We run supply flights for a power-grid company's mountain sites, where crews now wait for a hired manned helicopter. We want a heavy-lift unmanned helicopter that we can fit to that customer's pads, trailers and ground equipment.

1. Carry 35 kg of cargo slung underneath, and release it on command in the air.
2. Take-off mass at most 120 kg. Empty mass at most 65 kg, because crews move it by hand.
3. Stay up for one hour with full cargo, and for two hours without cargo.
4. The outlying pads have no mains supply. It must be ready for its next flight there within 10 minutes.
5. Everything that turns or sticks out must stay within a length of 5 m, the size of the existing pads.
6. With the main blades off, it must fit a trailer bay 3.9 m long, 1.15 m wide and 1.35 m high.
7. Survive a level touchdown at 1.5 m/s and 120 kg without lasting damage.
8. If the power plant stops in flight, the aircraft must still be steerable down to the ground.
9. A person beside it on the ground must be able to stop the power plant with one hand. The steering must stay powered.
10. Work outdoors in showers, at 0 to 35 °C.
11. The on-board supply is 12.8 V, to match the customer's ground packs and cargo equipment.
12. Accept the crews' handling wheels, which have 10 mm pins.
13. We expect to take 40 aircraft a year. This is a middle-priced product: cost matters, but after safety and uptime. Parts that wear or get damaged must be replaceable one by one.

Processes and suppliers are yours to choose.

The designer's answer:

**What the pad and the cargo ask for**

1. **Loads.** At 120 kg the rotor lifts 1,180 N; I design for 1,200 N. The touchdown brings ½ × 120 × 1.5² = 135 J.

2. **Fuel, not batteries.** Hovering at full mass needs about 16 kW (decision 3). An hour is 16 kWh, or 80 kg of cells at 0.2 kWh/kg, more than the whole empty aircraft. Petrol at an estimated 0.4 kg/kWh needs about 6.5 kg. Three tanks hold 17 litres, enough for the two-hour flight without cargo.

3. **One large rotor and a tail rotor.** A 3.7 m main rotor, a 120 mm gap and a 0.7 m tail rotor add up to 4.52 m. Ideal hover power is 1,177 × √(1,177 / (2 × 1.225 × 10.75)) = 7.9 kW. Losses and blade drag bring the main rotor to about 14.5 kW, and the tail and gears take the rest. A 3 m rotor would raise the ideal figure by 3.7/3, to 9.7 kW. Coaxial rotors would save the tail but double the head and its controls.

**Getting 6,640 rpm down to 932**

4. **Belt, then bevel gears.** The engine is a bought 25 kW liquid-cooled Wankel. A toothed belt (28 to 56 teeth) and a bevel pair (16 to 57) reduce its speed by 7.125. A single bevel stage would need a 114-tooth crown gear, 285 mm across at module 2.5, between side plates only 160 mm apart. The belt also lets the engine's shaft lie 310 mm below the gearbox's input shaft, in the belly.

5. **Torque.** 31 N m × 7.125 × 0.95 gives 210 N m at the mast if the tail takes nothing. In a hard turn, an estimated 7 N m at the tail rotor costs 7 × 1.5 × 3.56 = 37 N m of that, which leaves 173. Hover needs 14,500 W / 97.6 rad/s = 149 N m. At full tail pitch, 15 N m would cost 80 and leave only 130; the engine's peak leaves 245 − 80 = 165, but how long it can hold that has to be worked out. The clutch carries 45 N m against the engine's peak of 36.

6. **Rotors that outlive the engine.** Two keyed sprag freewheels in the upper pulley, rated 85 N m each, carry a peak of 72 N m. If the engine stops, both rotors run on together. The 18 Ah battery keeps the servos alive.

7. **Tail drive.** The crown gear faces down, so the input shaft passes beneath it and on to the tail without another gearbox. The 20 mm drive tube turns at 55 Hz. One bearing midway would leave 1.08 m spans that resonate near 45 Hz. Three carriers cut the longest span to 0.57 m, near 160 Hz.

**A head that holds 21 kN per blade**

8. **Two blades on a teeter pin.** Three blades would each need a hinge or a flexible root for flapping. Here one 12 mm pin serves both, with 9° of travel each way, and each blade comes off by one bolt for the trailer.

9. **Blade pull.** About 2.2 kg m per blade × 97.6² gives 21 kN. The 12 mm blade bolt is in double shear: 21,000 / 226 = 93 MPa. The M12 spindle screw sees 21,000 / 84 = 250 MPa. The thrust bearing is rated 53 kN static. Fatigue of hub, spindles and grips isn't shown yet, and needs a sum and a test.

10. **Wood with metal roots.** The blades are spruce with bonded 7075 root plates, so 80 a year need no moulds. A steel bar, 10 × 8 × 1,510 mm, brings the balance to a quarter of the chord. Pins back up the bond.

11. **Mast joint.** A 10 mm shoulder bolt crosses the 30 mm mast. At the peak of 245 N m it carries 245 / 0.030 = 8.2 kN per face, or 104 MPa.

12. **Pitch control.** Three servos hold the swashplate by links 120° apart. Their 34 mm arms lift 34 × sin 45° = 24 mm each way: half for collective pitch, half for 6° of cyclic. Both blades need an estimated 2 × 10 N m / 0.084 m = 240 N. The servos give 3 × 8 / 0.034 = 700 N.

13. **Tail thrust.** At the peak, 245 N m / 2.32 m = 106 N. Even without its struts, the 50 × 2 mm boom sees 106 × 1,785 / 3,480 = 54 MPa at the rear root clamp, and yields at 276.

**A frame that is also the mounting board**

14. **Two 4 mm aluminium side plates.** One laser cut puts all of a plate's mounting holes in place. A welded tube frame would need a bracket and a jig position for each item.

15. **Skids as springs.** The arches are 30 × 1.2 mm 42CrMo4 tube, welded up with the skids and hardened to 44 HRC. Each leg should give 36 mm under 2.3 kN: 4 × ½ × 2,300 × 0.036 = 166 J. Lugs on the skids have 10.5 mm holes for the wheel pins.

16. **Heat.** The two radiators are estimated at 164 and 62 W/K. At rated torque, 14,000 / 226 = 62 K above the air, or 97 °C on a 35 °C day. Their fans draw from the open belly and blow outward.

17. **Leads and hoses.** The two tail leads run along the right-hand strut under ties. Each servo has its own fuse. The stop button cuts the engine controller and leaves the servos powered. Wide balance pipes let one filler serve all three tanks.

**How 40 a year are made**

- Plates, trays and brackets: laser-cut, and folded where needed. Jigs drill the holes near bends.
- Gearbox parts, hub, grips and clamps: milled or turned from stock, with paired seats bored in one set-up where possible.
- Main bevel pair: milled and case-hardened. Tail bevel pair: bought.
- Canopy halves: 2 mm ASA, formed. Fins: printed hollow. Tailplane: routed spruce.
- Tanks: rotationally moulded polyethylene.
- Exhaust: welded 304 tube and sheet, with a bought bellows.
- Bought: engine, clutch, belt, freewheels, servos, radiators, battery, electronics, release hook and bearings.

**Order of assembly and service**

1. Weld, harden and coat the landing gear, with plugs in its wheel holes; fit its saddles.
2. Build the gearbox with servos and swashplate.
3. Join the left side plate, gearbox, beams and loaded trays.
4. Bring the engine in from the open right side, slip the belt on, and tighten it by peeling shims under the engine.
5. Close the frame with the right plate; add exhaust and nose radiator.
6. Slide the coupled tail drive into the boom from behind, complete the tail, then clamp the boom and fit its struts.
7. Strap on the side tanks; fit the head and pitch links.
8. Close the canopy, then bolt on the blades.

For service, the left canopy half comes off with three M6 and ten M3 screws.

**Check against the brief**

1. Cargo 35 kg: met on strength: the hook is rated 100 kg, against 35 × 2.5 = 88 kg in a 2.5 g pull-up, and its beam then sees 2.5 × 172 × 30 / 597 = 22 MPa, of 276 at yield. Release in flight is to be tested.
2. Empty mass 65 kg: missed. Spruce and ASA bring my estimate to about 75 kg. With full cargo, 120 kg then leaves 10 kg of fuel, not the full 12.6 kg. A weight budget must find 10 kg, plus what the changes below add, first in the engine, canopy and side plates, at a higher price. The engine sits ahead of the mast, so a lighter one needs a lighter tail to keep the balance.
3. Endurance: to be tested. 10 kg at 6.5 kg/h suggests 1.5 hours with cargo. Without it, at 88 kg, ideal power falls by 2.9 kW: 2 h × 13.1 kW × 0.4 = 10.5 kg, of 12.6. Both figures are for sea level; thin mountain air costs lift and engine power, so the buyer must name the highest pad.
4. Turnaround: to be tested. At an estimated 12 litres a minute, filling takes under two minutes.
5. Pad: met, 4.52 m of 5.
6. Trailer: met, about 3.51 × 1.00 × 1.20 m in 3.9 × 1.15 × 1.35.
7. Touchdown: 166 J against 135 J, to be drop-tested. It assumes that the rotor still carries the weight. Without that lift, 1,177 × 0.036 = 42 J more makes 177 J, which is too much, so the arches need a thicker wall. The test must include the boom's struts, which buckle at about π² × 69,000 × 3,750 / 1,375² = 1,350 N, against an estimated 1,200 N in the hardest landing.
8. Steering after engine failure: provided for, to be flight-tested.
9. Ground stop: missed while the rotors turn. The blades sweep 1.14 m above the ground, and at full teeter their tips dip to 1.14 − 1.85 × sin 8° = 0.88 m, so nobody can safely reach the button on the left plate; the engine must then be stopped by radio. The button serves while the engine idles with the rotors still. For use outside the blades' reach, the crew need a hand-held radio stop that cuts only the engine; a lost signal must not trigger it. Its receiver, which has to open the stop button's circuit, and a guard against a press in flight have to be worked out.
10. Showers and heat: to be tested, since the canopy overlaps the top third of the side radiator.
11. Supply: met, 12.8 V.
12. Handling wheels: met. A 10 mm hole would leave a 10 mm pin no clearance; the holes are 10.5 mm, which leaves 10.5 − 10 = 0.5 mm, and the coating is kept out of them.
13. Cost: not costed. Replacement one by one: missed in places. Blades, tanks and most gearbox parts can be replaced separately, but the landing gear is one hardened weldment, so a bent skid or arch means a new one, the silencer is welded to its bellows, and each crown gear and mast, and each blade's plates and bar, stay matched sets. The skids and side rails must be clamped to the arches instead of welded, which adds mass, and the clamps must hold in the drop test. Would the buyer accept the matched sets as spare parts?

Trade-offs I accept, except where a change is named:

- The main bevel pair is not lapped, so its life at rated torque is limited. A bench run must set the hours at which it is replaced.
- The lower mast bearing lasts (24.5 / 5.6)³ million turns, about 1,500 hours at rated torque.
- The centre of gravity is estimated 4 to 24 mm behind the mast, which uses up to 3° of teeter in a still hover.
- 304 scales in very hot exhaust gas, so the silencer is a wear part. It is welded to its bellows, and needs a clamped joint there to be replaced alone.
- There is no rotor brake, so crews must wait for the blades to stop. Coasting blades as low as 0.88 m can kill, so this can't stay: the input shaft needs a brake, locked out in flight. Its place, its heat and that lock have to be worked out.
- One servo driven alone through its full swing could overtilt the swashplate. The flight controller must therefore move the three together and limit the tilt to atan(12 / 65) = 10.5°, which full cyclic needs with the links 65 mm from the mast's axis. That can't hold a servo that runs away, so the swashplate also needs a hard stop.

Not yet in the model that follows:

- Holding up its release: weight, hand-held stop, rotor brake, swashplate stop, head fatigue, time at peak torque, gear hours, arch wall, exhaust joint, clamped skids and rails, and the buyer's answers on matched sets and the highest pad.

design.py (build123d, millimetres) builds the pieces and their assembly, and ends with product, the parts list, where each made piece names the folder of its shop programs. Its other words: bodies: what moves as one, the first standing still; joins: how the copies of a body hold; joints: a tree, each at 0 in the pose drawn; flexible: thin and springy; stops: copies that meet at the end of a range; loops: pins that close a linkage; couples: gears, screws, belts and cables; cables: drawn only; order: each copy with the way it comes from, and how far; show: about six seconds of the product at work; carries: the load of its use; yearly: how many are made in a year; spec: the ratings, loads, sizes and flows of such a product; drives: what moves each axis; tools: tool points with their payload; balances: it walks, flies, swims or balances; tolerances: datums, sizes and fits that matter, by piece. Part 1 of 6:

FILE: design.py
"""Heavy-lift unmanned helicopter. x points to the nose, y to the left; the origin is on the ground under the mast."""
from bisect import bisect
from functools import cache
from itertools import accumulate
from math import acos, asin, atan2, cos, degrees, hypot, pi, radians, sin, sqrt, tan

from build123d import *


# ---- Main sizes
HEIGHT = 1200
ROTOR_R, BLADE_Z, TEETER_Z = 1850, 1140, 1165
ROTOR_AZIMUTH = -81.5  # of the first blade, from the nose
BOOM_Z, BOOM_D, BOOM_WALL = 770, 50, 2
TAIL_X, TAIL_Y, TAIL_R = -2320, -110, 350
TAIL_AZIMUTH = 15  # the forward tail blade points so far below level
FRAME_Y, PLATE_T = 80, 4  # inner faces and thickness of the side plates
OUTER_Y = FRAME_Y + PLATE_T


# ---- Screws and holes. A screw without a lock nut goes in with medium thread-locker, which is not drawn
PITCH = {3: 0.5, 4: 0.7, 5: 0.8, 6: 1, 8: 1.25, 10: 1.5, 12: 1.75}
CLEAR = {3: 3.4, 4: 4.5, 5: 5.5, 6: 6.6, 8: 9, 10: 11, 12: 13}
TAP_DRILL = {3: 2.5, 4: 3.3, 5: 4.2, 6: 5, 8: 6.8, 10: 8.5, 12: 10.2}
CAP_HEAD = {3: (5.5, 2.5), 4: (7, 3), 5: (8.5, 4), 6: (10, 5), 8: (13, 6), 10: (16, 8), 12: (18, 10)}  # across, key
BUTTON_HEAD = {3: (5.7, 1.65, 2), 4: (7.6, 2.2, 2.5), 5: (9.5, 2.75, 3), 6: (10.5, 3.3, 4)}  # across, high, key
LOCK_NUT = {3: (5.5, 2.4, 4), 4: (7, 3.2, 5), 5: (8, 4.7, 6.2), 6: (10, 5.2, 7), 8: (13, 6.8, 9.2), 10: (16, 8.4, 11.4)}  # flats, hexagon, height
SHOULDER = {4: (3, 7, 7, 3, 2), 5: (4, 8, 9, 4, 2.5), 6: (5, 9.5, 10, 4.5, 3), 12: (10, 16, 18, 8, 6)}  # thread, its length; head across, high, key
WASHER, LARGE_WASHER = {6: (6.4, 12, 1.6), 8: (8.4, 16, 1.6)}, {3: (3.2, 9, 0.8), 4: (4.3, 12, 1), 5: (5.3, 15, 1)}
REAMED_TIGHT, BORED_TIGHT = 0.03, 0.06  # interference of a seat that a pin or a plain bearing is pressed into
BEARING_TIGHT, SMALL_BEARING_TIGHT = 0.02, 0.01  # a rolling bearing in an N7 seat. The k5 journals of pressed inner rings are drawn at their nominal size
EDGE_BREAK = 0.3  # cut edges that a hand meets are chamfered or tumbled by so much, which is not drawn
BASE = (Align.CENTER, Align.CENTER, Align.MIN)
X, Y, Z = Vector(1, 0, 0), Vector(0, 1, 0), Vector(0, 0, 1)


def at(point, way=Z, across=None):
    """The place at a point whose z looks along way."""
    return Plane(point, x_dir=across, z_dir=way).location


def circle_of(radius, count, first=0, z=0):
    return [Vector(radius * cos(a), radius * sin(a), z) for a in (radians(first + 360 * k / count) for k in range(count))]


def chamfered(points):
    """The corners of a half section (r, z), each with its chamfer as a third number."""
    corners = []
    for before, point, after in zip([points[-1], *points], points, [*points[1:], points[0]]):
        corner = Vector(point[:2])
        corners += [corner + (Vector(p[:2]) - corner).normalized() * point[2] for p in (before, after)] if len(point) > 2 else [corner]
    return [(p.X, p.Y) for p in corners]


def section(points):
    """A half section to revolve about z."""
    return Face(Wire.make_polygon([(r, 0, z) for r, z in chamfered(points)]))


def outline(points, plane=Plane.XY):
    """A polygon (x, y), each corner with its radius as a third number."""
    with BuildLine() as line:
        ends = []
        for before, point, after in zip([points[-1], *points], points, [*points[1:], points[0]]):
            corner = Vector(point[:2])
            a, b = ((Vector(p[:2]) - corner).normalized() for p in (before, after))
            radius, half = (point[2] if len(point) > 2 else 0), radians(a.get_angle(b) / 2)
            ends.append((corner + a * (radius / tan(half)), corner + b * (radius / tan(half))))
            if radius:
                ThreePointArc(ends[-1][0], corner + (a + b).normalized() * (radius / sin(half) - radius), ends[-1][1])
        for (_, start), (end, _) in zip(ends, [*ends[1:], ends[0]]):
            if (end - start).length > 1e-6:
                Line(start, end)
    face = Face(line.wire())
    return plane * (face if face.normal_at().Z > 0 else -face)


def seated(points, radius, tight=BEARING_TIGHT):
    """A half section whose bores of this radius are bearing seats."""
    return [(r - tight / 2 * (r == radius), *rest) for r, *rest in points]


def sleeve(bore, outside, length, edge=0.3):
    return [(bore / 2, 0, edge), (outside / 2, 0, edge), (outside / 2, length, edge), (bore / 2, length, edge)]


def bore_groove(radius, clip, z, play):
    """The corners, downward, of the groove for a clip (bore, outside, width) that stands on z; its play lies above it, or below if negative."""
    high, low = z + clip[2] + max(play, 0), z + min(play, 0)
    return [(radius, high), (clip[1] / 2, high), (clip[1] / 2, low), (radius, low)]


def flanged(bore, outside, length, flange, thickness):
    """The half section of a bush that hangs down from its flange."""
    return [(bore / 2, -length, 0.3), (outside / 2, -length, 0.3), (outside / 2, 0), (flange / 2, 0), (flange / 2, thickness, 0.3), (bore / 2, thickness, 0.3)]


class Tapped(BasePartObject):
    """A tapped hole down from each location: blind, with the tap drill running on, or through."""

    def __init__(self, d, depth, through=False):
        core, end = TAP_DRILL[d] / 2, depth + 2 * PITCH[d]
        foot = [(0, -depth)] if through else [(core, -depth), (core, -end), (0, -end - 0.6 * core)]
        super().__init__(Solid.revolve(section([(0, 0), (d / 2, 0), (d / 2, -depth), *foot]), 360, Axis.Z), mode=Mode.SUBTRACT)


class Drilled(BasePartObject):
    """A plain hole down from each location."""

    def __init__(self, d, depth, point=False):
        super().__init__(Solid.revolve(section([(0, 0), (d / 2, 0), (d / 2, -depth), (0, -depth - 0.3 * d * point)]), 360, Axis.Z), mode=Mode.SUBTRACT)


def turned(points):
    with BuildPart() as piece:
        revolve(section(points), Axis.Z)
    return piece.part


def tube_path(corners, radius):
    """The centre line of a bent tube."""
    with BuildLine() as line:
        FilletPolyline(corners, radius=radius)
    return line.wire()


def tube_along(path, d, wall):
    with BuildPart() as tube:
        with BuildSketch(Plane(path @ 0, z_dir=path % 0)):
            Circle(d / 2)
            Circle(d / 2 - wall, mode=Mode.SUBTRACT)
        sweep(path=path)
    return tube.part


def folded(corners, thickness, radius):
    """The section of a strip whose middle line runs through the corners (x, z), bent with this inside radius or the one that a corner gives."""
    points = [Vector(c[:2]) for c in corners]
    ways = [(b - a).normalized() for a, b in zip(points, points[1:])]
    sides = ([], [])
    for corner, point, a, b in zip(corners, points, [ways[0], *ways], [*ways, ways[-1]]):
        out, turn = Z.cross(a + b) * (thickness / 2 / (1 + a.dot(b))), a.cross(b).Z
        inside = corner[2] if len(corner) > 2 else radius
        for side, sign in zip(sides, (1, -1)):
            p = point + out * sign
            side.append((p.X, p.Y, 0 if abs(turn) < 1e-6 else inside + thickness * (turn * sign < 0)))
    return outline(sides[0] + sides[1][::-1], Plane.XZ)


# ---- Standard parts
def socket_screw(shank, head, high, key):
    """A round head on a shank's half section."""
    with BuildPart() as screw:
        revolve(section([*shank, (head / 2, 0), (head / 2, high, high / 12), (0, high)]), Axis.Z)
        with BuildSketch(Plane.XY.offset(high)):
            RegularPolygon(key / 2, 6, major_radius=False)
        extrude(amount=-0.55 * high, mode=Mode.SUBTRACT)
    return screw.part


@cache
def cap_screw(d, length):
    return socket_screw([(0, -length), (d / 2, -length, d / 10), (d / 2, 0)], CAP_HEAD[d][0], d, CAP_HEAD[d][1])


@cache
def shoulder_screw(d, length):
    thread, end, radius = SHOULDER[d][0], -length - SHOULDER[d][1], d / 2 - 0.01
    return socket_screw([(0, end), (thread / 2, end, thread / 10), (thread / 2, -length), (radius, -length), (radius, 0)], *SHOULDER[d][2:])


def shoulder_thread(d, length):
    return [tapped(SHOULDER[d][0], (0, 0, -length), (0, 0, -length - SHOULDER[d][1]), True)]


# Shoulder screws with a neck: the shoulder's diameter (h8) and length; thread, pitch, length below the shoulder; the neck's diameter and length; grinding relief; head across and high; socket across and deep
MAST_BOLT, RING_PIN = (10, 50, 8, 1.25, 13, 6.25, 2.8, 2, 16, 7, 5, 4.2), (4, 6, 3, 0.5, 7, 2.2, 1.5, 1, 7, 3, 2, 1.5)  # the first to ISO 7379


@cache
def necked_screw(d, length, thread, pitch, below, neck, neck_length, relief, head, high, key, socket):
    """The shoulder's end lies on z = 0."""
    down = (Align.CENTER, Align.CENTER, Align.MAX)
    with BuildPart() as screw:
        with Locations((0, 0, length + high)):
            Cylinder(head / 2, high, align=down)
        chamfer(screw.edges().group_by(Axis.Z)[-1], 0.04 * head)
        with BuildSketch(Plane.XY.offset(length + high)):
            RegularPolygon(key / 2, 6, major_radius=False)
        extrude(amount=-socket, mode=Mode.SUBTRACT)
        with Locations((0, 0, length)):
            Cylinder(0.47 * d, relief, align=down)
        with Locations((0, 0, length - relief)):
            Cylinder(d / 2, length - relief, align=down)  # the ground shoulder
        chamfer(screw.edges().group_by(Axis.Z)[0], 0.03 * d)
        Cylinder(neck / 2, neck_length, align=down)
        with Locations((0, 0, -neck_length)):
            Cylinder(thread / 2, below - neck_length, align=down)  # the thread, at its major diameter
        chamfer(screw.edges().group_by(Axis.Z)[0], 0.6 * pitch)
    return screw.part


def necked_thread(screw):
    return [tapped(screw[2], (0, 0, -screw[6]), (0, 0, -screw[4]), True)]


@cache
def button_screw(d, length):
    head, high, key = BUTTON_HEAD[d]
    with BuildPart() as screw:
        revolve(section([(0, -length), (d / 2, -length, d / 10), (d / 2, 0), (head / 2, 0), (head / 2, 0.15 * high), (0.41 * head, 0.6 * high), (0.6 * key + 0.2, high), (0, high)]), Axis.Z)
        with BuildSketch(Plane.XY.offset(high)):
            RegularPolygon(key / 2, 6, major_radius=False)
        extrude(amount=-0.6 * high, mode=Mode.SUBTRACT)
    return screw.part


@cache
def nut(d, flats, hexagon, height):
    with BuildPart() as piece:
        with BuildSketch():
            RegularPolygon(flats / 2, 6, major_radius=False)
        extrude(amount=hexagon)
        if height > hexagon:
            Cylinder(0.45 * flats, height, align=BASE)
        Hole(d / 2)
    return piece.part


@cache
def ring(bore, outside, width):
    return turned([(bore / 2, 0), (outside / 2, 0), (outside / 2, width), (bore / 2, width)])


@cache
def circlip(bore, outside, width):
    with BuildPart() as piece:
        add(ring(bore, outside, width))
        Box(outside, bore / 8, 2 * width, align=(Align.MIN, Align.CENTER, Align.CENTER), mode=Mode.SUBTRACT)
    return piece.part


@cache
def pin(d, length, start=0):
    return turned([(0, start), (d / 2, start, d / 10), (d / 2, start + length, d / 10), (0, start + length)])


@cache
def inner_ring(bore, outside, width):
    return ring(bore, bore + 0.3 * (outside - bore), width)


@cache
def outer_ring(bore, outside, width):
    """With its seals, which lie a little below the faces."""
    seal, land = (bore + 0.33 * (outside - bore)) / 2, (outside - 0.3 * (outside - bore)) / 2
    return turned([(seal, 0.3), (land, 0.3), (land, 0), (outside / 2, 0), (outside / 2, width), (land, width), (land, width - 0.3), (seal, width - 0.3)])


@cache
def o_ring(bore, cord):
    with BuildPart() as piece:
        Torus((bore + cord) / 2, cord / 2)
    return piece.part


@cache
def key(width, length, high=None):
    """DIN 6885, lying along z with its underside on x = 0."""
    with BuildPart() as piece:
        with BuildSketch(Plane.YZ):
            SlotOverall(length, width, rotation=90)
        extrude(amount=high or width)
    return piece.part


@cache
def joint_ball(bore, ball, width):
    with BuildPart() as piece:
        Sphere(ball / 2)
        Box(2 * ball, 2 * ball, width, mode=Mode.INTERSECT)
        Hole(bore / 2)
    return piece.part


@cache
def joint_race(ball, outside, width):
    with BuildPart() as piece:
        Cylinder(outside / 2, width)
        Sphere(ball / 2 + 0.03, mode=Mode.SUBTRACT)
    return piece.part


# Female rod ends by thread: ball, ball width, eye, eye width, shank length, thread length, neck, flats
ROD_END = {6: (12.7, 9, 18, 6.75, 30, 12, 10, 11), 3: (7.94, 6, 12, 4.5, 21, 10, 6.5, 7)}


@cache
def rod_end(d):
    """The bolt lies along z, the shank along x."""
    ball, _, eye, width, shank, thread, neck, flats = ROD_END[d]
    with BuildPart() as piece:
        Cylinder(eye / 2, width)
        with BuildSketch(Plane.YZ.offset(shank)):
            Circle(neck / 2)
        extrude(amount=0.45 * eye - shank)
        with BuildSketch(Plane.YZ.offset(shank)):
            RegularPolygon(flats / 2, 6, major_radius=False)
        extrude(amount=-0.8 * d)
        with Locations(at((shank, 0, 0), X)):
            Drilled(d, thread)
        Sphere(ball / 2 + 0.03, mode=Mode.SUBTRACT)
    return piece.part


def eye_at(centre, toward, bolt):
    """A rod end on its bolt, with its shank toward the link's other end."""
    way = (toward - centre).normalized()
    return at(centre, bolt - way * bolt.dot(way), way)


def along(start, end, distance):
    """The place so far from start, looking toward end."""
    return at(start + (end - start).normalized() * distance, end - start)


def where(place, *point):
    return (place * Pos(*point)).position


def way_of(place, way=Z):
    return where(place, *way) - place.position


def tapped(d, start, end, male=False, pitch=None):
    return {"male": male, "d": d, "pitch": pitch or PITCH[d], "from": list(start), "to": list(end)}


CANOPY_WALL, CANOPY_REAR, CANOPY_SECTIONS, SEAM = 2, -600, 100, 0.4  # the wall, and the seam along the spine
NOSE_RAKE = 0.45


def nose_x(z):
    return 774 + (z - 320) * NOSE_RAKE


# Each rib: its ease along the hull, then (x, half width, z) of the spine, the pylon's edge and foot, the shoulder, the root and lip of the side bulge, the lower crease, the sill and the keel
CANOPY_RIBS = [
    (0, (-680, -6, 806), (-680, 30, 804), (-680, 55, 802), (-680, 116, 796), (-680, 130, 772), (-680, 140, 762), (-680, 150, 672), (-680, 95, 505), (-680, -6, 495)),
    (25, (-530, -6, 822), (-530, 34, 819), (-530, 60, 817), (-530, 134, 813), (-530, 148, 790), (-530, 162, 778), (-530, 178, 664), (-530, 125, 490), (-530, -6, 480)),
    (60, (-380, -6, 899), (-380, 46, 895), (-380, 88, 814), (-380, 150, 808), (-380, 164, 790), (-380, 190, 776), (-380, 204, 640), (-380, 160, 470), (-380, -6, 455)),
    (70, (-190, -6, 992), (-190, 58, 987), (-190, 116, 808), (-190, 166, 802), (-190, 186, 772), (-190, 218, 755), (-190, 230, 600), (-190, 195, 430), (-190, -6, 415)),
    (45, (-40, -6, 1020), (-40, 66, 1015), (-40, 128, 805), (-40, 174, 799), (-40, 196, 738), (-40, 229, 718), (-40, 235, 545), (-40, 205, 370), (-40, -6, 355)),
    (14, (78, -6, 1028), (78, 68, 1023), (78, 130, 804), (78, 174, 797), (78, 198, 700), (78, 228, 678), (78, 232, 500), (78, 195, 300), (78, -6, 285)),
    (22, (195, -6, 925), (195, 62, 920), (195, 124, 803), (195, 168, 796), (195, 196, 658), (195, 222, 634), (195, 222, 460), (195, 178, 255), (195, -6, 240)),
    (16, (366, -6, 767), (366, 54, 761), (364, 66, 758), (356, 146, 750), (350, 186, 594), (348, 206, 570), (345, 202, 420), (345, 160, 240), (345, -6, 225)),
    (60, (500, -6, 696), (500, 50, 692), (500, 66, 690), (500, 122, 684), (500, 166, 514), (500, 178, 490), (500, 173, 380), (500, 142, 235), (500, -6, 220)),
    (60, (655, -6, 608), (655, 42, 604), (655, 58, 602), (655, 100, 595), (645, 134, 440), (640, 138, 410), (630, 136, 340), (610, 118, 235), (610, -6, 220)),
    (40, (768, -6, 540), (766, 36, 534), (764, 50, 529), (760, 84, 517), (738, 105, 425), (726, 108, 390), (700, 110, 325), (655, 102, 240), (655, -6, 228)),
    (14, (838, -6, 478), (835, 30, 474), (831, 44, 470), (820, 72, 459), (800, 81, 418), (788, 84, 388), (760, 88, 322), (690, 88, 254), (692, -6, 245)),
    (0, *[(nose_x(z), y, z) for y, z in ((-6, 440), (16, 438), (26, 435), (40, 428), (44, 408), (45, 388), (44, 350), (36, 324), (-6, 320))]),  # the flat of the nose
]
CANOPY_CREASES = (0, 16, 8, 20, 14, 12, 30, 20, 0)  # how far each line is rounded off
CANOPY_EDGE = [(CANOPY_REAR, 616), (-230, 580, 3500), (140, 513, 1500), (352, 449, 170), (442, 366, 40), (392, 306, 14), (402, 286), (690, 268)]  # the side cut-out, its lobe and the sill
MAST_OPENING = 155  # 10 clear of the pitch rods at their widest
CANOPY_SCREWS = [(-486, 174, 732), (392, 168, 606), (428, 164, 310)]  # x, half width and z of each dimple's floor
DIMPLE_D = 18  # the dimples flare so that the sheet can be drawn into them
REAR_CANOPY_POST, CANOPY_POST, LOW_CANOPY_POST = (y - CANOPY_WALL - OUTER_Y for x, y, z in CANOPY_SCREWS)
FILLER_X, FILLER_Z, FILLER_HOLE = -52, 714, 44
RADIATOR_WINDOW = [(388, 66, 10), (684, 66, 10), (690, 45, 9), (736, 45, 12)]  # half of it, seen from above
# Strips under the seam are bonded to the right half and screwed to the left. They make one stiff shell, which still comes off in two
JOINER_W, JOINER_SCREW_Y, JOINER_WASHER = 32, 9, (3.2, 6, 1)
JOINERS = {"spine": ((-460, 851), (-85, 1008), (2, 0, -5.5)), "brow": ((85, 755), (375, 1017), (-3.5, 0, -4.5)), "nose": ((742, 330), (850, 550), (-7, 0, -2))}  # two corners (x, z), and the way through its thickness
JOINER_SCREWS_X, NOSE_SCREWS_Z = (-445, -330, -215, -100, 125, 240, 360, 765), (350, 410)


def eased(line, eases):
    """A polyline with a further point before and after each corner, which holds a spline to that corner."""
    points = [line[0]]
    for before, corner, after, ease in zip(line, line[1:], line[2:], eases[1:]):
        points += [corner + (p - corner) * min(ease / (p - corner).length, 1 / 3) if p is not corner else p for p in (before, corner, after)]
    return [*points, line[-1]]


def spline_at(points, u):
    """The cubic B-spline of these points, from u = 0 at the first to the last."""
    points = [2 * points[0] - points[1], *points, 2 * points[-1] - points[-2]]
    i = min(max(int(u), 0), len(points) - 4)
    t = u - i
    weights = ((1 - t) ** 3, 3 * t**3 - 6 * t**2 + 4, -3 * t**3 + 3 * t**2 + 3 * t + 1, t**3)
    return sum((p * (w / 6) for p, w in zip(points[i:i + 4], weights)), Vector())


@cache
def canopy_lines():
    """The lines of the right half, from the rear to the nose."""
    ribs = [eased([Vector(x, -y, z) for x, y, z in rib[1:]], CANOPY_CREASES) for rib in CANOPY_RIBS]
    return [eased(line, [rib[0] for rib in CANOPY_RIBS]) for line in zip(*ribs)]


def beside_seam(x):
    """The place of a joiner's screw on top of the left half; z looks outward."""
    def skin(u, k):
        return spline_at([spline_at(line, u) for line in canopy_lines()[:4]], k)

    u = bisect(range(100 * (len(canopy_lines()[0]) - 1)), x, key=lambda n: skin(n / 100, 0).X) / 100
    k = 0.5 * (skin(u, 0).Y + JOINER_SCREW_Y) / (skin(u, 0).Y - skin(u, 0.5).Y)
    point, out = skin(u, k), (skin(u, k + 0.01) - skin(u, k)).cross(skin(u + 0.01, k) - skin(u, k))
    return at((point.X, -point.Y, point.Z), (out.X, -out.Y, out.Z))


JOINER_SCREWS = [*map(beside_seam, JOINER_SCREWS_X), *(at((nose_x(z), JOINER_SCREW_Y, z), (1, 0, -NOSE_RAKE)) for z in NOSE_SCREWS_Z)]


@cache
def canopy_hull(wall):
    """The right half of the hull as a solid, less a wall."""
    lines = canopy_lines()
    last = len(lines[0]) - 1
    fine = [[spline_at(line, k / 20) for line in lines[::3]] for k in range(last * 20 + 1)]
    run = [0, *accumulate(sum((q - p).length for p, q in zip(a, b)) for a, b in zip(fine, fine[1:]))]
    sections = []
    stations = [(bisect(run, run[-1] * k / CANOPY_SECTIONS) - 1) / 20 for k in range(CANOPY_SECTIONS)]
    for u in [*(u for u in stations if u < last - 1), *(last - k / 10 for k in range(8, -1, -1))]:  # closer together at the nose
        rib, ahead = ([spline_at(line, v) for line in lines] for v in (u, u + 0.01))
        points = []
        for k in range(len(rib)):
            p = spline_at(rib, k)
            points.append(p - (spline_at(rib, k + 0.01) - p).cross(spline_at(ahead, k) - p).normalized() * wall)
        if u in (0, last):  # both ends are flat; the nose has its wall
            out = Y.cross(rib[0] - rib[-1]).normalized()
            ways = [spline_at(ahead, k) - spline_at(rib, k) for k in range(len(rib))]
            points = [p - way * (((p - rib[0]).dot(out) + wall) / way.dot(out)) for p, way in zip(points, ways)]
        curve = Edge.make_spline(points, [points[1] - points[0], points[-1] - points[-2]], parameters=list(range(len(points))), scale=False)
        sections.append(Wire([curve, Edge.make_line(points[-1], points[0])]))
    return Solid.make_loft(sections)


def dimple(x, y, z, wall):
    """The recess for a canopy screw, or its back."""
    floor = DIMPLE_D / 2 + 0.25 * wall
    return Solid.make_loft([Wire.make_circle(floor + flare, Plane((x, wall - y - rise, z), X, -Y)) for rise, flare in ((0, 0), (8, 15), (26, 31))])


@cache
def canopy_room():
    return canopy_hull(CANOPY_WALL).cut(*[dimple(*at, CANOPY_WALL) for at in CANOPY_SCREWS])


def canopy_side():
    return outline([*CANOPY_EDGE, (900, CANOPY_EDGE[-1][1]), (900, 1100), (CANOPY_REAR, 1100)], Plane.XZ)


def radiator_window():
    return outline([*RADIATOR_WINDOW, (RADIATOR_WINDOW[-1][0], -70), (RADIATOR_WINDOW[0][0], -70)], Plane((0, 0, 820), X, -Z))


@cache
def make_canopy_half():
    with BuildPart() as canopy:
        add(canopy_hull(0))
        extrude(Pos(0, -SEAM / 2) * canopy_side(), amount=300, dir=(0, -1, 0), mode=Mode.INTERSECT)
        add([dimple(*at, 0) for at in CANOPY_SCREWS], mode=Mode.SUBTRACT)
        with Locations((0, 0, 1020)):
            Cylinder(MAST_OPENING / 2, 120, mode=Mode.SUBTRACT)
        extrude(radiator_window(), amount=300, mode=Mode.SUBTRACT)
        with BuildSketch(Plane.XZ):
            with Locations([(x, z) for x, y, z in CANOPY_SCREWS]):
                Circle(3.3)
        extrude(amount=300, mode=Mode.SUBTRACT)
        add(canopy_room(), mode=Mode.SUBTRACT)
    return canopy.part


@cache
def make_canopy_right():
    with BuildPart() as canopy:
        add(make_canopy_half())
        with BuildSketch(Plane.XZ):
            with Locations((FILLER_X, FILLER_Z)):
                Circle(FILLER_HOLE / 2)
        extrude(amount=300, mode=Mode.SUBTRACT)
    return canopy.part


@cache
def make_canopy_left():
    with BuildPart() as canopy:
        add(mirror(make_canopy_half(), Plane.XZ, mode=Mode.PRIVATE))
        with Locations([place * Pos(0, 0, 1) for place in JOINER_SCREWS]):
            Drilled(CLEAR[3], CANOPY_WALL + 2)
    return canopy.part


@cache
def make_joiner(which):
    (x0, z0), (x1, z1), inward = JOINERS[which]
    with BuildPart() as strip:
        with Locations((x0, -JOINER_W / 2, z0)):
            Box(x1 - x0, JOINER_W / 2, z1 - z0, align=Align.MIN)
        add(canopy_hull(CANOPY_WALL), mode=Mode.INTERSECT)
        add(Pos(inward) * canopy_hull(CANOPY_WALL), mode=Mode.SUBTRACT)
        mirror(about=Plane.XZ)
        with Locations([place for place in JOINER_SCREWS if x0 < place.position.X < x1]):
            Drilled(4, 12)
    return strip.part


# ---- Main gearbox
MODULE, PINION_TEETH, CROWN_TEETH, TOOTH_FACE = 2.5, 16, 57, 19
ADDENDUM, DEDENDUM, PRESSURE_ANGLE, BACKLASH = 0.9, 1.1, 20, 0.16
CASE_X, CASE_BOTTOM, CASE_TOP, CASE_BORE, CASE_FLOOR = 92, 732, 810, 148, 738
CASE_OUTLINE = [(sx * x, sy * y, 6) for sx, sy, turn in ((1, 1, 1), (-1, 1, -1), (-1, -1, 1), (1, -1, -1)) for x, y in ((CASE_X, 46), (68, FRAME_Y))[::turn]]
COVER_T, COVER_SCREWS = 10, [(sx * x, sy * y) for sx in (1, -1) for sy in (1, -1) for x, y in ((52, 70), (78, 36))]
CASE_SCREWS = [(x, z) for x in (-54, 54) for z in (744, 782)]
COVER_TOP = CASE_TOP + COVER_T
COVER_DOWELS, DOWEL = [(66, -55), (-66, 55)], (6, 20)  # they locate the crown gear against the pinion
CASE_RELIEF = (63, 36, 788)  # the corners are milled away beyond this x and y, up to this height
CASE_RECESS = (26, 140, 2)  # under the floor, round the drain's boss: from and to which diameter, how deep
MAST_D, MAST_TOP, MAST_BEARING = 30, 1125, (35, 62, 20)  # double-row angular contact bearing 3007
MAST_BEARINGS_Z = (817, 877)  # the tooth force puts 5.6 kN on the lower one: 1,500 hours at rated torque
TOWER_SPIGOT, TOWER_FLANGE, TOWER_SCREWS = 72, 8, circle_of(43, 6, 30)
CROWN_BACK, CROWN_WEB, CROWN_SCREWS = 801, 7, circle_of(27, 8)  # screws of class 12.9
# The finished gear is screwed onto its pilot, the flange is drilled through the gear's dowel holes, and the reamer runs through both together; the two then stay a pair
CROWN_DOWELS, CROWN_DOWEL = circle_of(27, 4, 22.5), (6, 16)  # tight in gear and mast, they take the peak of 245 N m alone, with 80 MPa of shear
INPUT_BEARING, INPUT_BEARINGS_X = (25, 52, 16.25), (78, 112)  # taper roller 30205, back to back
CONE_W, CUP_W, CUP_TRACK = 15, 13, (20.5, 23.7)  # its inner and outer ring's widths; the track's radius at the cup's back and front
CARTRIDGE_D, CARTRIDGE_END, CARTRIDGE_SCREWS = 62, 138, circle_of(39, 4, 45)
REAR_BEARING, REAR_BEARING_X = (17, 35, 10), -84  # bearing 6003
STUB_D, STUB_END, KEY_W, KEY_L = 12, -126, 4, 20
PICKUP_AT, FILLER_PLUG_AT, DRAIN_AT, OIL_LEVEL = (0, 62), (0, -62), (0, 0), 760  # the sight glass in the left wall shows the level
MESH_SHIM = 0.5  # under the mast's lower bearing and behind the pinion: they set the mesh
SEAL_GROOVE, LEAD_IN = (86, 88.7, 29.5), 1  # of the cartridge's O-ring: from, to, root radius
INPUT = at((0, 0, BOOM_Z), X, Z)  # z forward along the shaft, x up
CROWN = at((0, 0, BOOM_Z), Z, X)


def cone_point(module, teeth, mate, out, share=1):
    """(r, z) from the apex of a point so many modules outside the pitch cone, at a share of the way to the heel."""
    angle = atan2(teeth, mate)
    return (share * module * (teeth / 2 + out * cos(angle)), share * module * (mate / 2 - out * sin(angle)))


def toe_share(module, teeth, mate, face):
    return 1 - 2 * face / (module * hypot(teeth, mate))


def gap_flank(module, teeth, mate):
    """One flank of a tooth gap on the heel's back cone, from root to above the tip: (across, outside the pitch cone)."""
    pitch = module * teeth / 2 / cos(atan2(teeth, mate))
    base, root, tip = pitch * cos(radians(PRESSURE_ANGLE)), pitch - DEDENDUM * module, pitch + (ADDENDUM + 0.2) * module
    involute = lambda r: tan(acos(base / r)) - acos(base / r)
    half = lambda r: (pi * module / 4 + BACKLASH / 2) / pitch + involute(r) - involute(pitch)
    start = max(root, base + 0.05)
    flank = [(r * sin(half(r)), r * cos(half(r)) - pitch) for r in (start, (start + tip) / 2, tip)]
    return [(flank[0][0], root - pitch), *flank] if start > root else flank


def tooth_gap(module, teeth, mate, face):
    """The gap on the +x side of a straight bevel gear whose apex is the origin."""
    wires, angle = [], atan2(teeth, mate)
    for share in (toe_share(module, teeth, mate, face) - 0.03, 1.03):
        left, right = ([Vector(module * teeth / 2 + out * cos(angle), side * across, module * mate / 2 - out * sin(angle)) * share for across, out in gap_flank(module, teeth, mate)] for side in (1, -1))
        lines = [(left[0], right[0]), (left[-1], right[-1]), *[(f[0], f[1]) for f in (left, right) if len(f) > 3]]
        wires.append(Wire([*(Edge.make_line(*ends) for ends in lines), *(Edge.make_three_point_arc(*f[-3:]) for f in (left, right))]))
    return Solid.make_loft(wires, ruled=True)


def bevel_rim(module, teeth, mate, face):
    """The blank's corners from under the toe, over the tips, to under the heel."""
    toe = toe_share(module, teeth, mate, face)
    return [cone_point(module, teeth, mate, out, share) for out, share in ((-DEDENDUM - 0.3, toe), (ADDENDUM, toe), (ADDENDUM, 1), (-DEDENDUM - 0.3, 1))]


CROWN_GEAR, PINION_GEAR = (MODULE, CROWN_TEETH, PINION_TEETH, TOOTH_FACE), (MODULE, PINION_TEETH, CROWN_TEETH, TOOTH_FACE)
CROWN_RIM, PINION_RIM = bevel_rim(*CROWN_GEAR), bevel_rim(*PINION_GEAR)
CROWN_SECTION = [(MAST_D / 2, CROWN_BACK - CROWN_WEB - BOOM_Z, 0.5), (44, CROWN_BACK - CROWN_WEB - BOOM_Z), (50, CROWN_RIM[0][1]), *CROWN_RIM[:3], (CROWN_RIM[2][0], CROWN_BACK - BOOM_Z, 0.5), (MAST_D / 2, CROWN_BACK - BOOM_Z, 0.5)]


@cache
def make_crown_gear():
    with BuildPart() as gear:
        revolve(section(CROWN_SECTION), Axis.Z)
        with PolarLocations(0, CROWN_TEETH):
            add(tooth_gap(*CROWN_GEAR), mode=Mode.SUBTRACT)
        with Locations([p + Z * (CROWN_BACK - BOOM_Z) for p in CROWN_SCREWS]):
            Drilled(CLEAR[6], CROWN_WEB)
        with Locations([p + Z * (CROWN_BACK - BOOM_Z) for p in CROWN_DOWELS]):
            Drilled(CROWN_DOWEL[0] - REAMED_TIGHT, CROWN_WEB)
        with Locations(circle_of(PICKUP_AT[1], 2, 0, CROWN_BACK - BOOM_Z)):  # targets of the speed pickup
            Drilled(8, 3, point=True)
    return gear.part


INPUT_END, REAR_SEAT_X, INPUT_KEY_X = 192, -96, STUB_END + 13
FREEWHEEL_KEY, FREEWHEEL_KEY_AT = (8, 25, 5), Pos(9.4, 0, 176)  # DIN 6885-3, as the freewheels' keyway asks
INPUT_SECTION = [(0, STUB_END), (STUB_D / 2, STUB_END, 0.5), (STUB_D / 2, REAR_SEAT_X), (8.5, REAR_SEAT_X, 0.8), (8.5, REAR_BEARING_X + REAR_BEARING[2]), (9.5, REAR_BEARING_X + REAR_BEARING[2]), (9.5, PINION_RIM[1][1]), *PINION_RIM[1:],
                 (15.5, PINION_RIM[3][1]), (15.5, INPUT_BEARINGS_X[0] - MESH_SHIM), (12.5, INPUT_BEARINGS_X[0] - MESH_SHIM), (12.5, INPUT_END, 0.8), (0, INPUT_END)]


def keyseat(z):
    """For a 4 x 4 key in a 12 mm shaft."""
    return Pos(STUB_D / 2 - 2.5, 0, z) * key(KEY_W, KEY_L)


@cache
def make_input_shaft():
    with BuildPart() as shaft:
        revolve(section(INPUT_SECTION), Axis.Z)
        with PolarLocations(0, PINION_TEETH, 180 / PINION_TEETH):
            add(tooth_gap(*PINION_GEAR), mode=Mode.SUBTRACT)
        add([keyseat(INPUT_KEY_X), FREEWHEEL_KEY_AT * key(*FREEWHEEL_KEY)], mode=Mode.SUBTRACT)
        with Locations((0, 0, INPUT_END)):
            Tapped(10, 24)
    return shaft.part


@cache
def make_gearbox_case():
    with BuildPart() as case:
        extrude(outline(CASE_OUTLINE, Plane.XY.offset(CASE_BOTTOM - BOOM_Z)), amount=CASE_TOP - CASE_BOTTOM)
        with Locations((0, 0, CASE_TOP - BOOM_Z)):
            Drilled(CASE_BORE, CASE_TOP - CASE_FLOOR)
        x, y, top = CASE_RELIEF
        relief = [(x, FRAME_Y + 10), (x, y + 14, 11), (x + 10, y, 11), (CASE_X + 10, y), (CASE_X + 10, FRAME_Y + 10)]
        for sx, sy in ((1, 1), (-1, 1), (-1, -1), (1, -1)):
            extrude(outline([(sx * px, sy * py, *r) for px, py, *r in relief], Plane.XY.offset(top - BOOM_Z)), amount=CASE_BOTTOM - top, mode=Mode.SUBTRACT)
        with Locations((*DRAIN_AT, CASE_BOTTOM - BOOM_Z)):
            add(ring(*CASE_RECESS), mode=Mode.SUBTRACT)
        with Locations([(x, y, CASE_TOP - BOOM_Z) for x, y in COVER_SCREWS]):
            Tapped(6, 14)
        with Locations([(x, y, CASE_TOP - BOOM_Z) for x, y in COVER_DOWELS]):
            Drilled(DOWEL[0] - REAMED_TIGHT, CASE_TOP - top)
        with Locations(at((0, FRAME_Y, OIL_LEVEL - BOOM_Z), Y)):
            Tapped(12, 8, through=True)
        with Locations(at((CASE_X, 0, 0), X, Z)):
            Drilled(CARTRIDGE_D, 40)
            Cone(CARTRIDGE_D / 2 - LEAD_IN, CARTRIDGE_D / 2 + 3 * LEAD_IN, 4 * LEAD_IN, mode=Mode.SUBTRACT)
            with Locations(CARTRIDGE_SCREWS):
                Tapped(6, 14)
        with Locations(at((-CASE_X, 0, 0), -X)):
            Drilled(REAR_BEARING[1] - BEARING_TIGHT, 30)
        with Locations([at((x, s * FRAME_Y, z - BOOM_Z), Y * s) for x, z in CASE_SCREWS for s in (1, -1)]):
            Tapped(8, 14)
        with Locations((*DRAIN_AT, CASE_FLOOR - BOOM_Z)):
            Tapped(10, CASE_FLOOR - CASE_BOTTOM, through=True)
    return case.part


BRACKET_FEET = [(-73, -6), (-73, 6), (-84, -6), (-84, 6), (68, 18), (68, 54)]  # screws of the servo brackets


@cache
def make_gearbox_cover():
    with BuildPart() as cover:
        extrude(outline(CASE_OUTLINE), amount=COVER_T)
        with BuildSketch():  # spigot
            Circle(CASE_BORE / 2 - 0.11)
            Circle(CASE_BORE / 2 - 4, mode=Mode.SUBTRACT)
        extrude(amount=-3)
        with BuildSketch():  # O-ring groove
            Circle(CASE_BORE / 2 + 3)
            Circle(CASE_BORE / 2 - 0.11, mode=Mode.SUBTRACT)
        extrude(amount=1.5, mode=Mode.SUBTRACT)
        with Locations((0, 0, COVER_T)):
            Drilled(TOWER_SPIGOT, COVER_TOP - MAST_BEARINGS_Z[0])
            Drilled(56, COVER_T)
            with Locations(COVER_SCREWS):
                Drilled(CLEAR[6], COVER_T)
            with Locations(COVER_DOWELS):
                Drilled(DOWEL[0] + 0.02, COVER_T)
            with Locations(TOWER_SCREWS):
                Tapped(6, COVER_T, through=True)
            with Locations(PICKUP_AT, FILLER_PLUG_AT):
                Tapped(10, COVER_T, through=True)
            with Locations(BRACKET_FEET):
                Tapped(4, 6.1)
    return cover.part


TOWER_H = MAST_BEARINGS_Z[1] + MAST_BEARING[2] - MAST_BEARINGS_Z[0]
TOWER_RELIEF = 0.3  # the spigot ends short of the cover's floor, so that the flange alone seats
# The tower and its screws, which reach the oil, are set on flange sealant that is not drawn
TOWER_SECTION = seated([(31, TOWER_RELIEF, 0.5), (TOWER_SPIGOT / 2 - 0.02, TOWER_RELIEF, 0.5), (TOWER_SPIGOT / 2 - 0.02, 3), (50, 3, 0.5), (50, 3 + TOWER_FLANGE, 0.5), (36, 3 + TOWER_FLANGE), (36, TOWER_H + 4, 1.5), (28, TOWER_H + 4, 0.5), (28, TOWER_H),
                        (31, TOWER_H)], MAST_BEARING[1] / 2)


@cache
def make_mast_tower():
    with BuildPart() as tower:
        revolve(section(TOWER_SECTION), Axis.Z)
        with Locations([p + Z * (3 + TOWER_FLANGE) for p in TOWER_SCREWS]):
            Drilled(CLEAR[6], TOWER_FLANGE)
    return tower.part


MAST_NUT_Z, MAST_BOLT_Z, MAST_FLANGE = MAST_BEARINGS_Z[1] + MAST_BEARING[2], 1065, 8
MAST_BOLT_D = MAST_BOLT[0]  # its plain shoulder fills the reamed holes in post and mast, and takes the torque with 104 MPa of shear
MAST_FOOT, MAST_BORE, MAST_BORE_DEPTHS = CROWN_BACK - CROWN_WEB + 1, 22, (165, 146)  # drilled from foot and top; the floor between keeps the oil in
MAST_SECTION = [(0, MAST_FOOT), (MAST_D / 2 - 0.01, MAST_FOOT, 0.5), (MAST_D / 2 - 0.01, CROWN_BACK), (34.5, CROWN_BACK, 0.5), (34.5, CROWN_BACK + MAST_FLANGE, 0.5), (21, CROWN_BACK + MAST_FLANGE), (21, MAST_BEARINGS_Z[0] - MESH_SHIM),
                (17.5, MAST_BEARINGS_Z[0] - MESH_SHIM), (17.5, MAST_NUT_Z - 4), (16.4, MAST_NUT_Z - 4), (16.4, MAST_NUT_Z - 1), (17.5, MAST_NUT_Z - 1), (17.5, MAST_NUT_Z + 10, 1), (MAST_D / 2 - 0.02, MAST_NUT_Z + 10), (MAST_D / 2 - 0.02, MAST_TOP, 1),
                (0, MAST_TOP)]


@cache
def make_mast():
    with BuildPart() as mast:
        revolve(section(MAST_SECTION), Axis.Z)
        for end, depth in zip((at((0, 0, MAST_FOOT), -Z), Pos(0, 0, MAST_TOP)), MAST_BORE_DEPTHS):
            with Locations(end):
                Drilled(MAST_BORE, depth, point=True)
        with Locations([p.rotate(Axis.Z, -ROTOR_AZIMUTH) + Z * (CROWN_BACK + MAST_FLANGE) for p in CROWN_SCREWS]):
            Tapped(6, MAST_FLANGE, through=True)
        with Locations([p.rotate(Axis.Z, -ROTOR_AZIMUTH) + Z * (CROWN_BACK + MAST_FLANGE) for p in CROWN_DOWELS]):
            Drilled(CROWN_DOWEL[0] - REAMED_TIGHT, MAST_FLANGE)
        with Locations(at((0, MAST_D / 2, MAST_BOLT_Z), Y)):
            Drilled(MAST_BOLT_D, MAST_D)
    return mast.part


BEARING_GAP = MAST_BEARINGS_Z[1] - MAST_BEARINGS_Z[0] - MAST_BEARING[2]
MAST_SPACER_SECTION, TOWER_SPACER_SECTION = sleeve(35.1, 41, BEARING_GAP), sleeve(56, 61.9, BEARING_GAP)
CUP_END, SPIGOT_R = INPUT_BEARINGS_X[0] + INPUT_BEARING[2], CARTRIDGE_D / 2 - 0.02
CARTRIDGE_SECTION = seated([(26, 79, 0.5), (SPIGOT_R, 79, 1), (SPIGOT_R, SEAL_GROOVE[0]), (SEAL_GROOVE[2], SEAL_GROOVE[0]), (SEAL_GROOVE[2], SEAL_GROOVE[1]), (SPIGOT_R, SEAL_GROOVE[1]),
                            (SPIGOT_R, CASE_X), (45, CASE_X, 0.5), (45, CASE_X + 8, 0.5), (31, CASE_X + 8), (31, CARTRIDGE_END, 1), (26, CARTRIDGE_END, 0.5),
                            (26, INPUT_BEARINGS_X[1]), (23, INPUT_BEARINGS_X[1]), (23, CUP_END), (26, CUP_END)], INPUT_BEARING[1] / 2)
# The end screw clamps both cones against the spacer, so none of its preload reaches the rollers. The spacer is ground last, to the measured pair, for 0.02 to 0.05 of end play
CONE_FRONT = INPUT_BEARINGS_X[0] + CONE_W
CONE_SPACER_L = INPUT_BEARINGS_X[1] + INPUT_BEARING[2] - CONE_W - CONE_FRONT
CONE_SPACER_BORE, CONE_SPACER_D = 25.1, 32
FREEWHEEL, FREEWHEEL_X = (25, 52, 15), 163  # sprag bearing CSK25PP, keyed inside and outside: it drives one way, and carries the pulley while the rotors overrun the engine
FREEWHEEL_KEYWAY, PULLEY_KEY = 2, (5, 8, 2 * FREEWHEEL[2] - 0.2)  # the keyways' depth in both rings; the outer key takes the peak of 72 N m with 50 MPa, however warm the pulley is
PULLEY_KEY_R = FREEWHEEL[1] / 2 - FREEWHEEL_KEYWAY
SEAL_SLEEVE_X = INPUT_BEARINGS_X[1] + INPUT_BEARING[2]
SEAL_SLEEVE_L, SLEEVE_RING_ROOM = FREEWHEEL_X - SEAL_SLEEVE_X, (13.7, 2)  # an O-ring at its inner end seals it on the shaft
SEAL_SLEEVE_SECTION = [(SLEEVE_RING_ROOM[0], 0), (16, 0, 0.5), (16, SEAL_SLEEVE_L, 0.8), (12.52, SEAL_SLEEVE_L, 0.5), (12.52, SLEEVE_RING_ROOM[1]), SLEEVE_RING_ROOM]
END_WASHER_SECTION = sleeve(10.5, 32, 4, 0.5)


@cache
def make_input_cartridge():
    with BuildPart() as cartridge:
        revolve(section(CARTRIDGE_SECTION), Axis.Z)
        with Locations([p + Z * (CASE_X + 8) for p in CARTRIDGE_SCREWS]):
            Drilled(CLEAR[6], 8)
    return cartridge.part


@cache
def make_input_cone():
    """The inner ring with its rollers, as one body. The cup's back is z = 0."""
    bore, back, front = INPUT_BEARING[0] / 2, INPUT_BEARING[2], INPUT_BEARING[2] - CONE_W
    small, large = (CUP_TRACK[0] + (CUP_TRACK[1] - CUP_TRACK[0]) * z / CUP_W - 0.04 for z in (front + 1, CUP_W))
    return turned([(bore, front), (16.5, front), (16.5, front + 1), (small, front + 1), (large, CUP_W), (19.5, back - 2), (19.5, back), (bore, back, 0.6)])


@cache
def make_input_cup():
    return turned([(CUP_TRACK[0], 0), (INPUT_BEARING[1] / 2, 0, 0.6), (INPUT_BEARING[1] / 2, CUP_W), (CUP_TRACK[1], CUP_W)])


@cache
def make_cone_spacer():
    return turned(sleeve(CONE_SPACER_BORE, CONE_SPACER_D, CONE_SPACER_L))


@cache
def make_freewheel_outer_ring():
    with BuildPart() as freewheel:
        add(outer_ring(*FREEWHEEL))
        with Locations((PULLEY_KEY_R, 0)):
            Box(*PULLEY_KEY, align=(Align.MIN, Align.CENTER, Align.MIN), mode=Mode.SUBTRACT)
    return freewheel.part


@cache
def make_pulley_key():
    with BuildPart() as piece:
        Box(*PULLEY_KEY, align=(Align.MIN, Align.CENTER, Align.MIN))
    return piece.part


@cache
def make_freewheel():
    with BuildPart() as freewheel:
        add(inner_ring(*FREEWHEEL))
        Box(FREEWHEEL[0] / 2 + FREEWHEEL_KEYWAY, FREEWHEEL_KEY[0], FREEWHEEL[2], align=(Align.MIN, Align.CENTER, Align.MIN), mode=Mode.SUBTRACT)
    return freewheel.part


@cache
def screw_plug(d, length, head, high):
    """A plug, breather or sensor that is screwed into a wall, with the seal in its collar."""
    with BuildPart() as plug:
        with BuildSketch():
            RegularPolygon(head / 2, 6, major_radius=False)
        extrude(amount=4)
        revolve(section([(0, -length), (d / 2, -length, 0.8), (d / 2, high, 1), (0, high)]), Axis.Z)
    return plug.part


@cache
def make_drain_valve():
    """A quarter turn of its knob lets the oil out through the barb."""
    with BuildPart() as valve:
        add(screw_plug(10, 6, 14, 24))
        with Locations(at((0, 0, 12), X)):
            Cylinder(3.5, 22, align=BASE)
        with BuildSketch(Plane.XY.offset(20)):
            SlotOverall(22, 11, rotation=90)
        extrude(amount=6)
    return valve.part


@cache
def make_mast_nut():
    """Lock nut KM7."""
    with BuildPart() as piece:
        revolve(section([(17.5, 0), (21.5, 0), (26, 2.5), (26, 8), (17.5, 8)]), Axis.Z)
        with PolarLocations(26, 4):
            Box(4, 5, 20, mode=Mode.SUBTRACT)
    return piece.part


# ---- Belt stage, HTD 8M
BELT_PITCH, BELT_TEETH, BELT_W, BELT_X = 8, 120, 30, 177
SMALL_TEETH, LARGE_TEETH, PULLEY_W = 28, 56, 34
BELT_BACK, BELT_LAND, BELT_TOOTH = 1.554, 0.686, [(0.958, 3.166), (1.765, 2.614), (2.37, 1.558), (2.9, 0)]
SMALL_R, LARGE_R = (teeth * BELT_PITCH / 2 / pi for teeth in (SMALL_TEETH, LARGE_TEETH))
BELT_SPAN = 300
for _ in range(6):
    BELT_LEAN = asin((LARGE_R - SMALL_R) / BELT_SPAN)
    BELT_SPAN = (BELT_PITCH * BELT_TEETH - LARGE_R * (pi + 2 * BELT_LEAN) - SMALL_R * (pi - 2 * BELT_LEAN)) / 2 / cos(BELT_LEAN)
ENGINE_Z = BOOM_Z - BELT_SPAN
CRANK = at((0, 0, ENGINE_Z), X, Z)
PULLEY_X = BELT_X - PULLEY_W / 2
GROOVE_DEPTH, GROOVE_R, GROOVE_FLANK, TOOTH_TIP_R = 3.61, 2.63, 7, 0.97  # the H8M groove of ISO 13050
PULLEY_RECESS = (34, 61, 12)  # in both faces of the large pulley: from and to which radius, how deep
PULLEY_SCREWS, PULLEY_HOLES = circle_of(25, 4, 45), circle_of(47, 6, 30)


def belt_point(s, out):
    """The point s along the belt from the top of the large pulley, so far outside the pitch line; x is up."""
    side, s = (1, s) if s <= BELT_PITCH * BELT_TEETH / 2 else (-1, BELT_PITCH * BELT_TEETH - s)
    wrap, run = pi / 2 + BELT_LEAN, BELT_SPAN * cos(BELT_LEAN)
    past = s - LARGE_R * wrap
    if past < run:
        turn, past = min(s / LARGE_R, wrap), max(past, 0)
        return ((LARGE_R + out) * cos(turn) - past * sin(turn), side * ((LARGE_R + out) * sin(turn) + past * cos(turn)))
    turn = wrap + (past - run) / SMALL_R
    return ((SMALL_R + out) * cos(turn) - BELT_SPAN, side * (SMALL_R + out) * sin(turn))


@cache
def make_belt():
    length, leaves = BELT_PITCH * BELT_TEETH, LARGE_R * (pi / 2 + BELT_LEAN)
    tooth = [(-u, depth) for u, depth in BELT_TOOTH[::-1]] + BELT_TOOTH
    inside = [belt_point((k * BELT_PITCH + u) % length, -BELT_LAND + 0.03 - depth) for k in range(BELT_TEETH) for u, depth in tooth]
    meets = leaves + BELT_SPAN * cos(BELT_LEAN)
    a, b, c, d, e, f = (belt_point(s, BELT_BACK) for s in (0, leaves, meets, length / 2, length - meets, length - leaves))
    with BuildPart() as belt:
        with BuildSketch():
            with BuildLine():
                ThreePointArc(f, a, b)
                Line(b, c)
                ThreePointArc(c, d, e)
                Line(e, f)
            make_face()
            Polygon(*inside, align=None, mode=Mode.SUBTRACT)
        extrude(amount=BELT_W / 2, both=True)
    return belt.part

def toothed(teeth):
    """A pulley's outline, with a groove on +x: round root, straight flanks, rounded tips."""
    rim, flank = teeth * BELT_PITCH / 2 / pi - BELT_LAND, Y.rotate(Axis.Z, GROOVE_FLANK)
    root, way = X * (rim - GROOVE_DEPTH + GROOVE_R), X.rotate(Axis.Z, GROOVE_FLANK)
    beside = root + flank * (GROOVE_R + TOOTH_TIP_R)
    tip = beside + way * (sqrt((rim - TOOTH_TIP_R) ** 2 - beside.dot(flank) ** 2) - beside.dot(way))  # the centre of the tip's radius
    half = [root + flank * GROOVE_R, tip - flank * TOOTH_TIP_R, tip + (tip.normalized() - flank).normalized() * TOOTH_TIP_R, tip.normalized() * rim]
    other = [Vector(p.X, -p.Y) for p in half]
    with BuildLine() as tooth:
        ThreePointArc(other[0], root - X * GROOVE_R, half[0])
        for side in (half, other):
            Line(*side[:2])
            ThreePointArc(*side[1:])
        ThreePointArc(half[3], (X * rim).rotate(Axis.Z, 180 / teeth), other[3].rotate(Axis.Z, 360 / teeth))
    face = Face(Wire([edge.rotate(Axis.Z, 360 * k / teeth) for k in range(teeth) for edge in tooth.edges()]))
    return face if face.normal_at().Z > 0 else -face


PULLEY_CLIP, PULLEY_BOSS = (46, 55, 2), (33, 4, 6)  # circlips DIN 472 hold pulley and key both ways; the bosses' radius, and their heights behind and ahead
PULLEY_CLIPS_Z = (FREEWHEEL_X - PULLEY_X - PULLEY_CLIP[2], FREEWHEEL_X - PULLEY_X + 2 * FREEWHEEL[2])
PULLEY_SEAT, PULLEY_KEYWAY = (FREEWHEEL[1] - BORED_TIGHT) / 2, PULLEY_KEY_R + PULLEY_KEY[0] + 0.2
LARGE_HUB = [(PULLEY_SEAT, -PULLEY_BOSS[1], 0.5), (PULLEY_BOSS[0], -PULLEY_BOSS[1], 0.5), (PULLEY_BOSS[0], 0)], [
    (PULLEY_BOSS[0], PULLEY_W), (PULLEY_BOSS[0], PULLEY_W + PULLEY_BOSS[2], 0.5), (PULLEY_SEAT, PULLEY_W + PULLEY_BOSS[2], 0.5),
    *bore_groove(PULLEY_SEAT, PULLEY_CLIP, PULLEY_CLIPS_Z[1], 0.15), *bore_groove(PULLEY_SEAT, PULLEY_CLIP, PULLEY_CLIPS_Z[0], -0.15)]
SMALL_HUB = [(18, 0, 0.5)], [(18, PULLEY_W, 0.5)]


def pulley_section(radius, hub):
    return [*hub[0], (radius, 0), (radius, PULLEY_W), *hub[1]]


@cache
def make_large_pulley():
    with BuildPart() as pulley:
        revolve(section(pulley_section(LARGE_R, LARGE_HUB)), Axis.Z)
        extrude(toothed(LARGE_TEETH), amount=2 * PULLEY_W, both=True, mode=Mode.INTERSECT)
        Box(PULLEY_KEYWAY, PULLEY_KEY[1], 4 * PULLEY_W, align=(Align.MIN, Align.CENTER, Align.CENTER), mode=Mode.SUBTRACT)
        inner, outer, deep = PULLEY_RECESS
        with Locations((0, 0, 0), (0, 0, PULLEY_W - deep)):
            add(ring(2 * inner, 2 * outer, deep), mode=Mode.SUBTRACT)
        with Locations([p + Z * PULLEY_W for p in PULLEY_HOLES]):
            Drilled(25, PULLEY_W)
    return pulley.part


@cache
def make_small_pulley():
    with BuildPart() as pulley:
        revolve(section(pulley_section(SMALL_R, SMALL_HUB)), Axis.Z)
        extrude(toothed(SMALL_TEETH), amount=PULLEY_W, mode=Mode.INTERSECT)
        with Locations([p + Z * PULLEY_W for p in PULLEY_SCREWS]):
            Drilled(CLEAR[6], PULLEY_W)
    return pulley.part


@cache
def make_pulley_flange():
    with BuildPart() as flange:
        with BuildSketch():
            Circle(40)
            Circle(18, mode=Mode.SUBTRACT)
            with Locations(PULLEY_SCREWS):
                Circle(CLEAR[6] / 2, mode=Mode.SUBTRACT)
        extrude(amount=2)
    return flange.part


# ---- Engine and clutch
ENGINE_NAME = "liquid-cooled Wankel petrol engine 294 cc, 25 kW at 6640 rpm, with starter, throttle servo and 12 V 500 W generator"
CLUTCH_X, CRANK_D, ENGINE_X, ENGINE_LENGTH = PULLEY_X + PULLEY_W, 25, 236, 244
ENGINE_FEET, ENGINE_FOOT_DROP, BEAM_HOLES_Y = (262, 440), 98, 50
ENGINE_PILLAR, BELT_SHIM = 18, 2  # the engine stands rigid, so that the belt stays taut; peeling the shims lowers it and tightens the belt
PILLAR_SECTION = sleeve(CLEAR[8], 28, ENGINE_PILLAR, 0.5)
ENGINE_SEATS = [Pos(x, s * BEAM_HOLES_Y, ENGINE_Z - ENGINE_FOOT_DROP - BELT_SHIM - ENGINE_PILLAR) for x in ENGINE_FEET for s in (1, -1)]
EXHAUST_X, EXHAUST_Y, EXHAUST_BOLTS = 276, -104, (-26, 26)
THERMOSTAT, PUMP_STUB, COOLANT_STUB = (322, 20, 106), (ENGINE_X + ENGINE_LENGTH - 20, -20, 10), 40  # the coolant leaves by the first and returns by the second


@cache
def make_engine():
    """A single-rotor Wankel engine with its starter, generator, water pump, throttle body and air filter; z is up, x along its shaft."""
    with BuildPart() as engine:
        for start, end, wide, high in ((ENGINE_X, 256, 140, 160), (256, 340, 168, 196), (340, 372, 150, 172)):  # end plate, rotor housing, front plate
            with BuildSketch(Plane.YZ.offset(start)):
                RectangleRounded(wide, high - 8, wide / 2 - 12)
            extrude(amount=end - start)
        with BuildSketch(Plane.YZ.offset(372)):  # generator
            Circle(66)
        extrude(amount=66)
        with BuildSketch(Plane.YZ.offset(438)):  # water pump
            Circle(36)
        extrude(amount=ENGINE_X + ENGINE_LENGTH - 438)
        with BuildSketch(Plane.YZ.offset(340)):  # starter
            with Locations((52, 76)):
                Circle(28)
        extrude(amount=110)
        with BuildSketch(Plane.XZ.offset(-70)):  # throttle body
            with Locations((300, 20)):
                Circle(24)
        extrude(amount=-42)
        with BuildSketch(Plane.XZ.offset(-112)):  # air filter
            with Locations((300, 20)):
                Circle(46)
        extrude(amount=-60)
        with BuildSketch(Plane.XZ.offset(60)):  # exhaust port
            with Locations((EXHAUST_X, 0)):
                SlotOverall(72, 40)
        extrude(amount=-EXHAUST_Y - 60)
        with Locations([at((x, -80, 44), -Y) for x in (304, 326)]):  # spark plugs
            Cylinder(7, 80)
        with Locations((*THERMOSTAT[:2], 80)):  # thermostat
            Cylinder(14, THERMOSTAT[2] - 68, align=BASE)
        with Locations(at(THERMOSTAT, Y), at(PUMP_STUB, X)):  # coolant stubs
            Cylinder(8, COOLANT_STUB, align=BASE)
        with Locations([(x, 0, -ENGINE_FOOT_DROP) for x in ENGINE_FEET]):
            Box(32, 2 * BEAM_HOLES_Y + 32, 50, align=BASE)
            with Locations([at((0, s * BEAM_HOLES_Y, 0), -Z) for s in (1, -1)]):
                Drilled(8, 22)
        with Locations(at((ENGINE_X, 0, 0), -X)):
            Drilled(CRANK_D + 0.06, 120)
        with Locations(at((EXHAUST_X, EXHAUST_Y, 0), -Y, X)):
            Drilled(29, 30)
            with Locations([(x, 0) for x in EXHAUST_BOLTS]):
                Drilled(6, 16)
    return engine.part


@cache
def make_engine_shaft():
    with BuildPart() as shaft:
        revolve(section([(0, PULLEY_X + 1), (11, PULLEY_X + 1, 0.5), (11, ENGINE_X - 4), (CRANK_D / 2, ENGINE_X - 4), (CRANK_D / 2, ENGINE_X + 119.9), (0, ENGINE_X + 119.9)]), Axis.Z)
        with Locations((11, 0, CLUTCH_X)):  # key
            Box(5, 6, 50)
        with Locations(at((0, 0, PULLEY_X + 1), -Z)):
            Drilled(10, 28)
    return shaft.part


CLUTCH_NAME = "centrifugal clutch 110 mm, 45 N m from 3000 rpm, bore 22, drum on needle bearing"
CLUTCH_SLEEVE, CLUTCH_SHOES, CLUTCH_WEB = 15, 51, 8  # the radii of the keyed sleeve and of the shoes; the drum's web


@cache
def make_clutch():
    """The keyed sleeve with the shoes. They leave the drum below 3,000 rpm, so that the engine starts and idles with the rotors still."""
    with BuildPart() as clutch:
        shoes = CLUTCH_X + CLUTCH_WEB + 0.05
        revolve(section([(11, PULLEY_X), (CLUTCH_SLEEVE, PULLEY_X), (CLUTCH_SLEEVE, shoes), (CLUTCH_SHOES, shoes), (CLUTCH_SHOES, ENGINE_X - 7), (20, ENGINE_X - 7), (20, ENGINE_X - 4), (11, ENGINE_X - 4)]), Axis.Z)
        with Locations((11, 0, CLUTCH_X)):
            Box(5.4, 6, 100, mode=Mode.SUBTRACT)
    return clutch.part
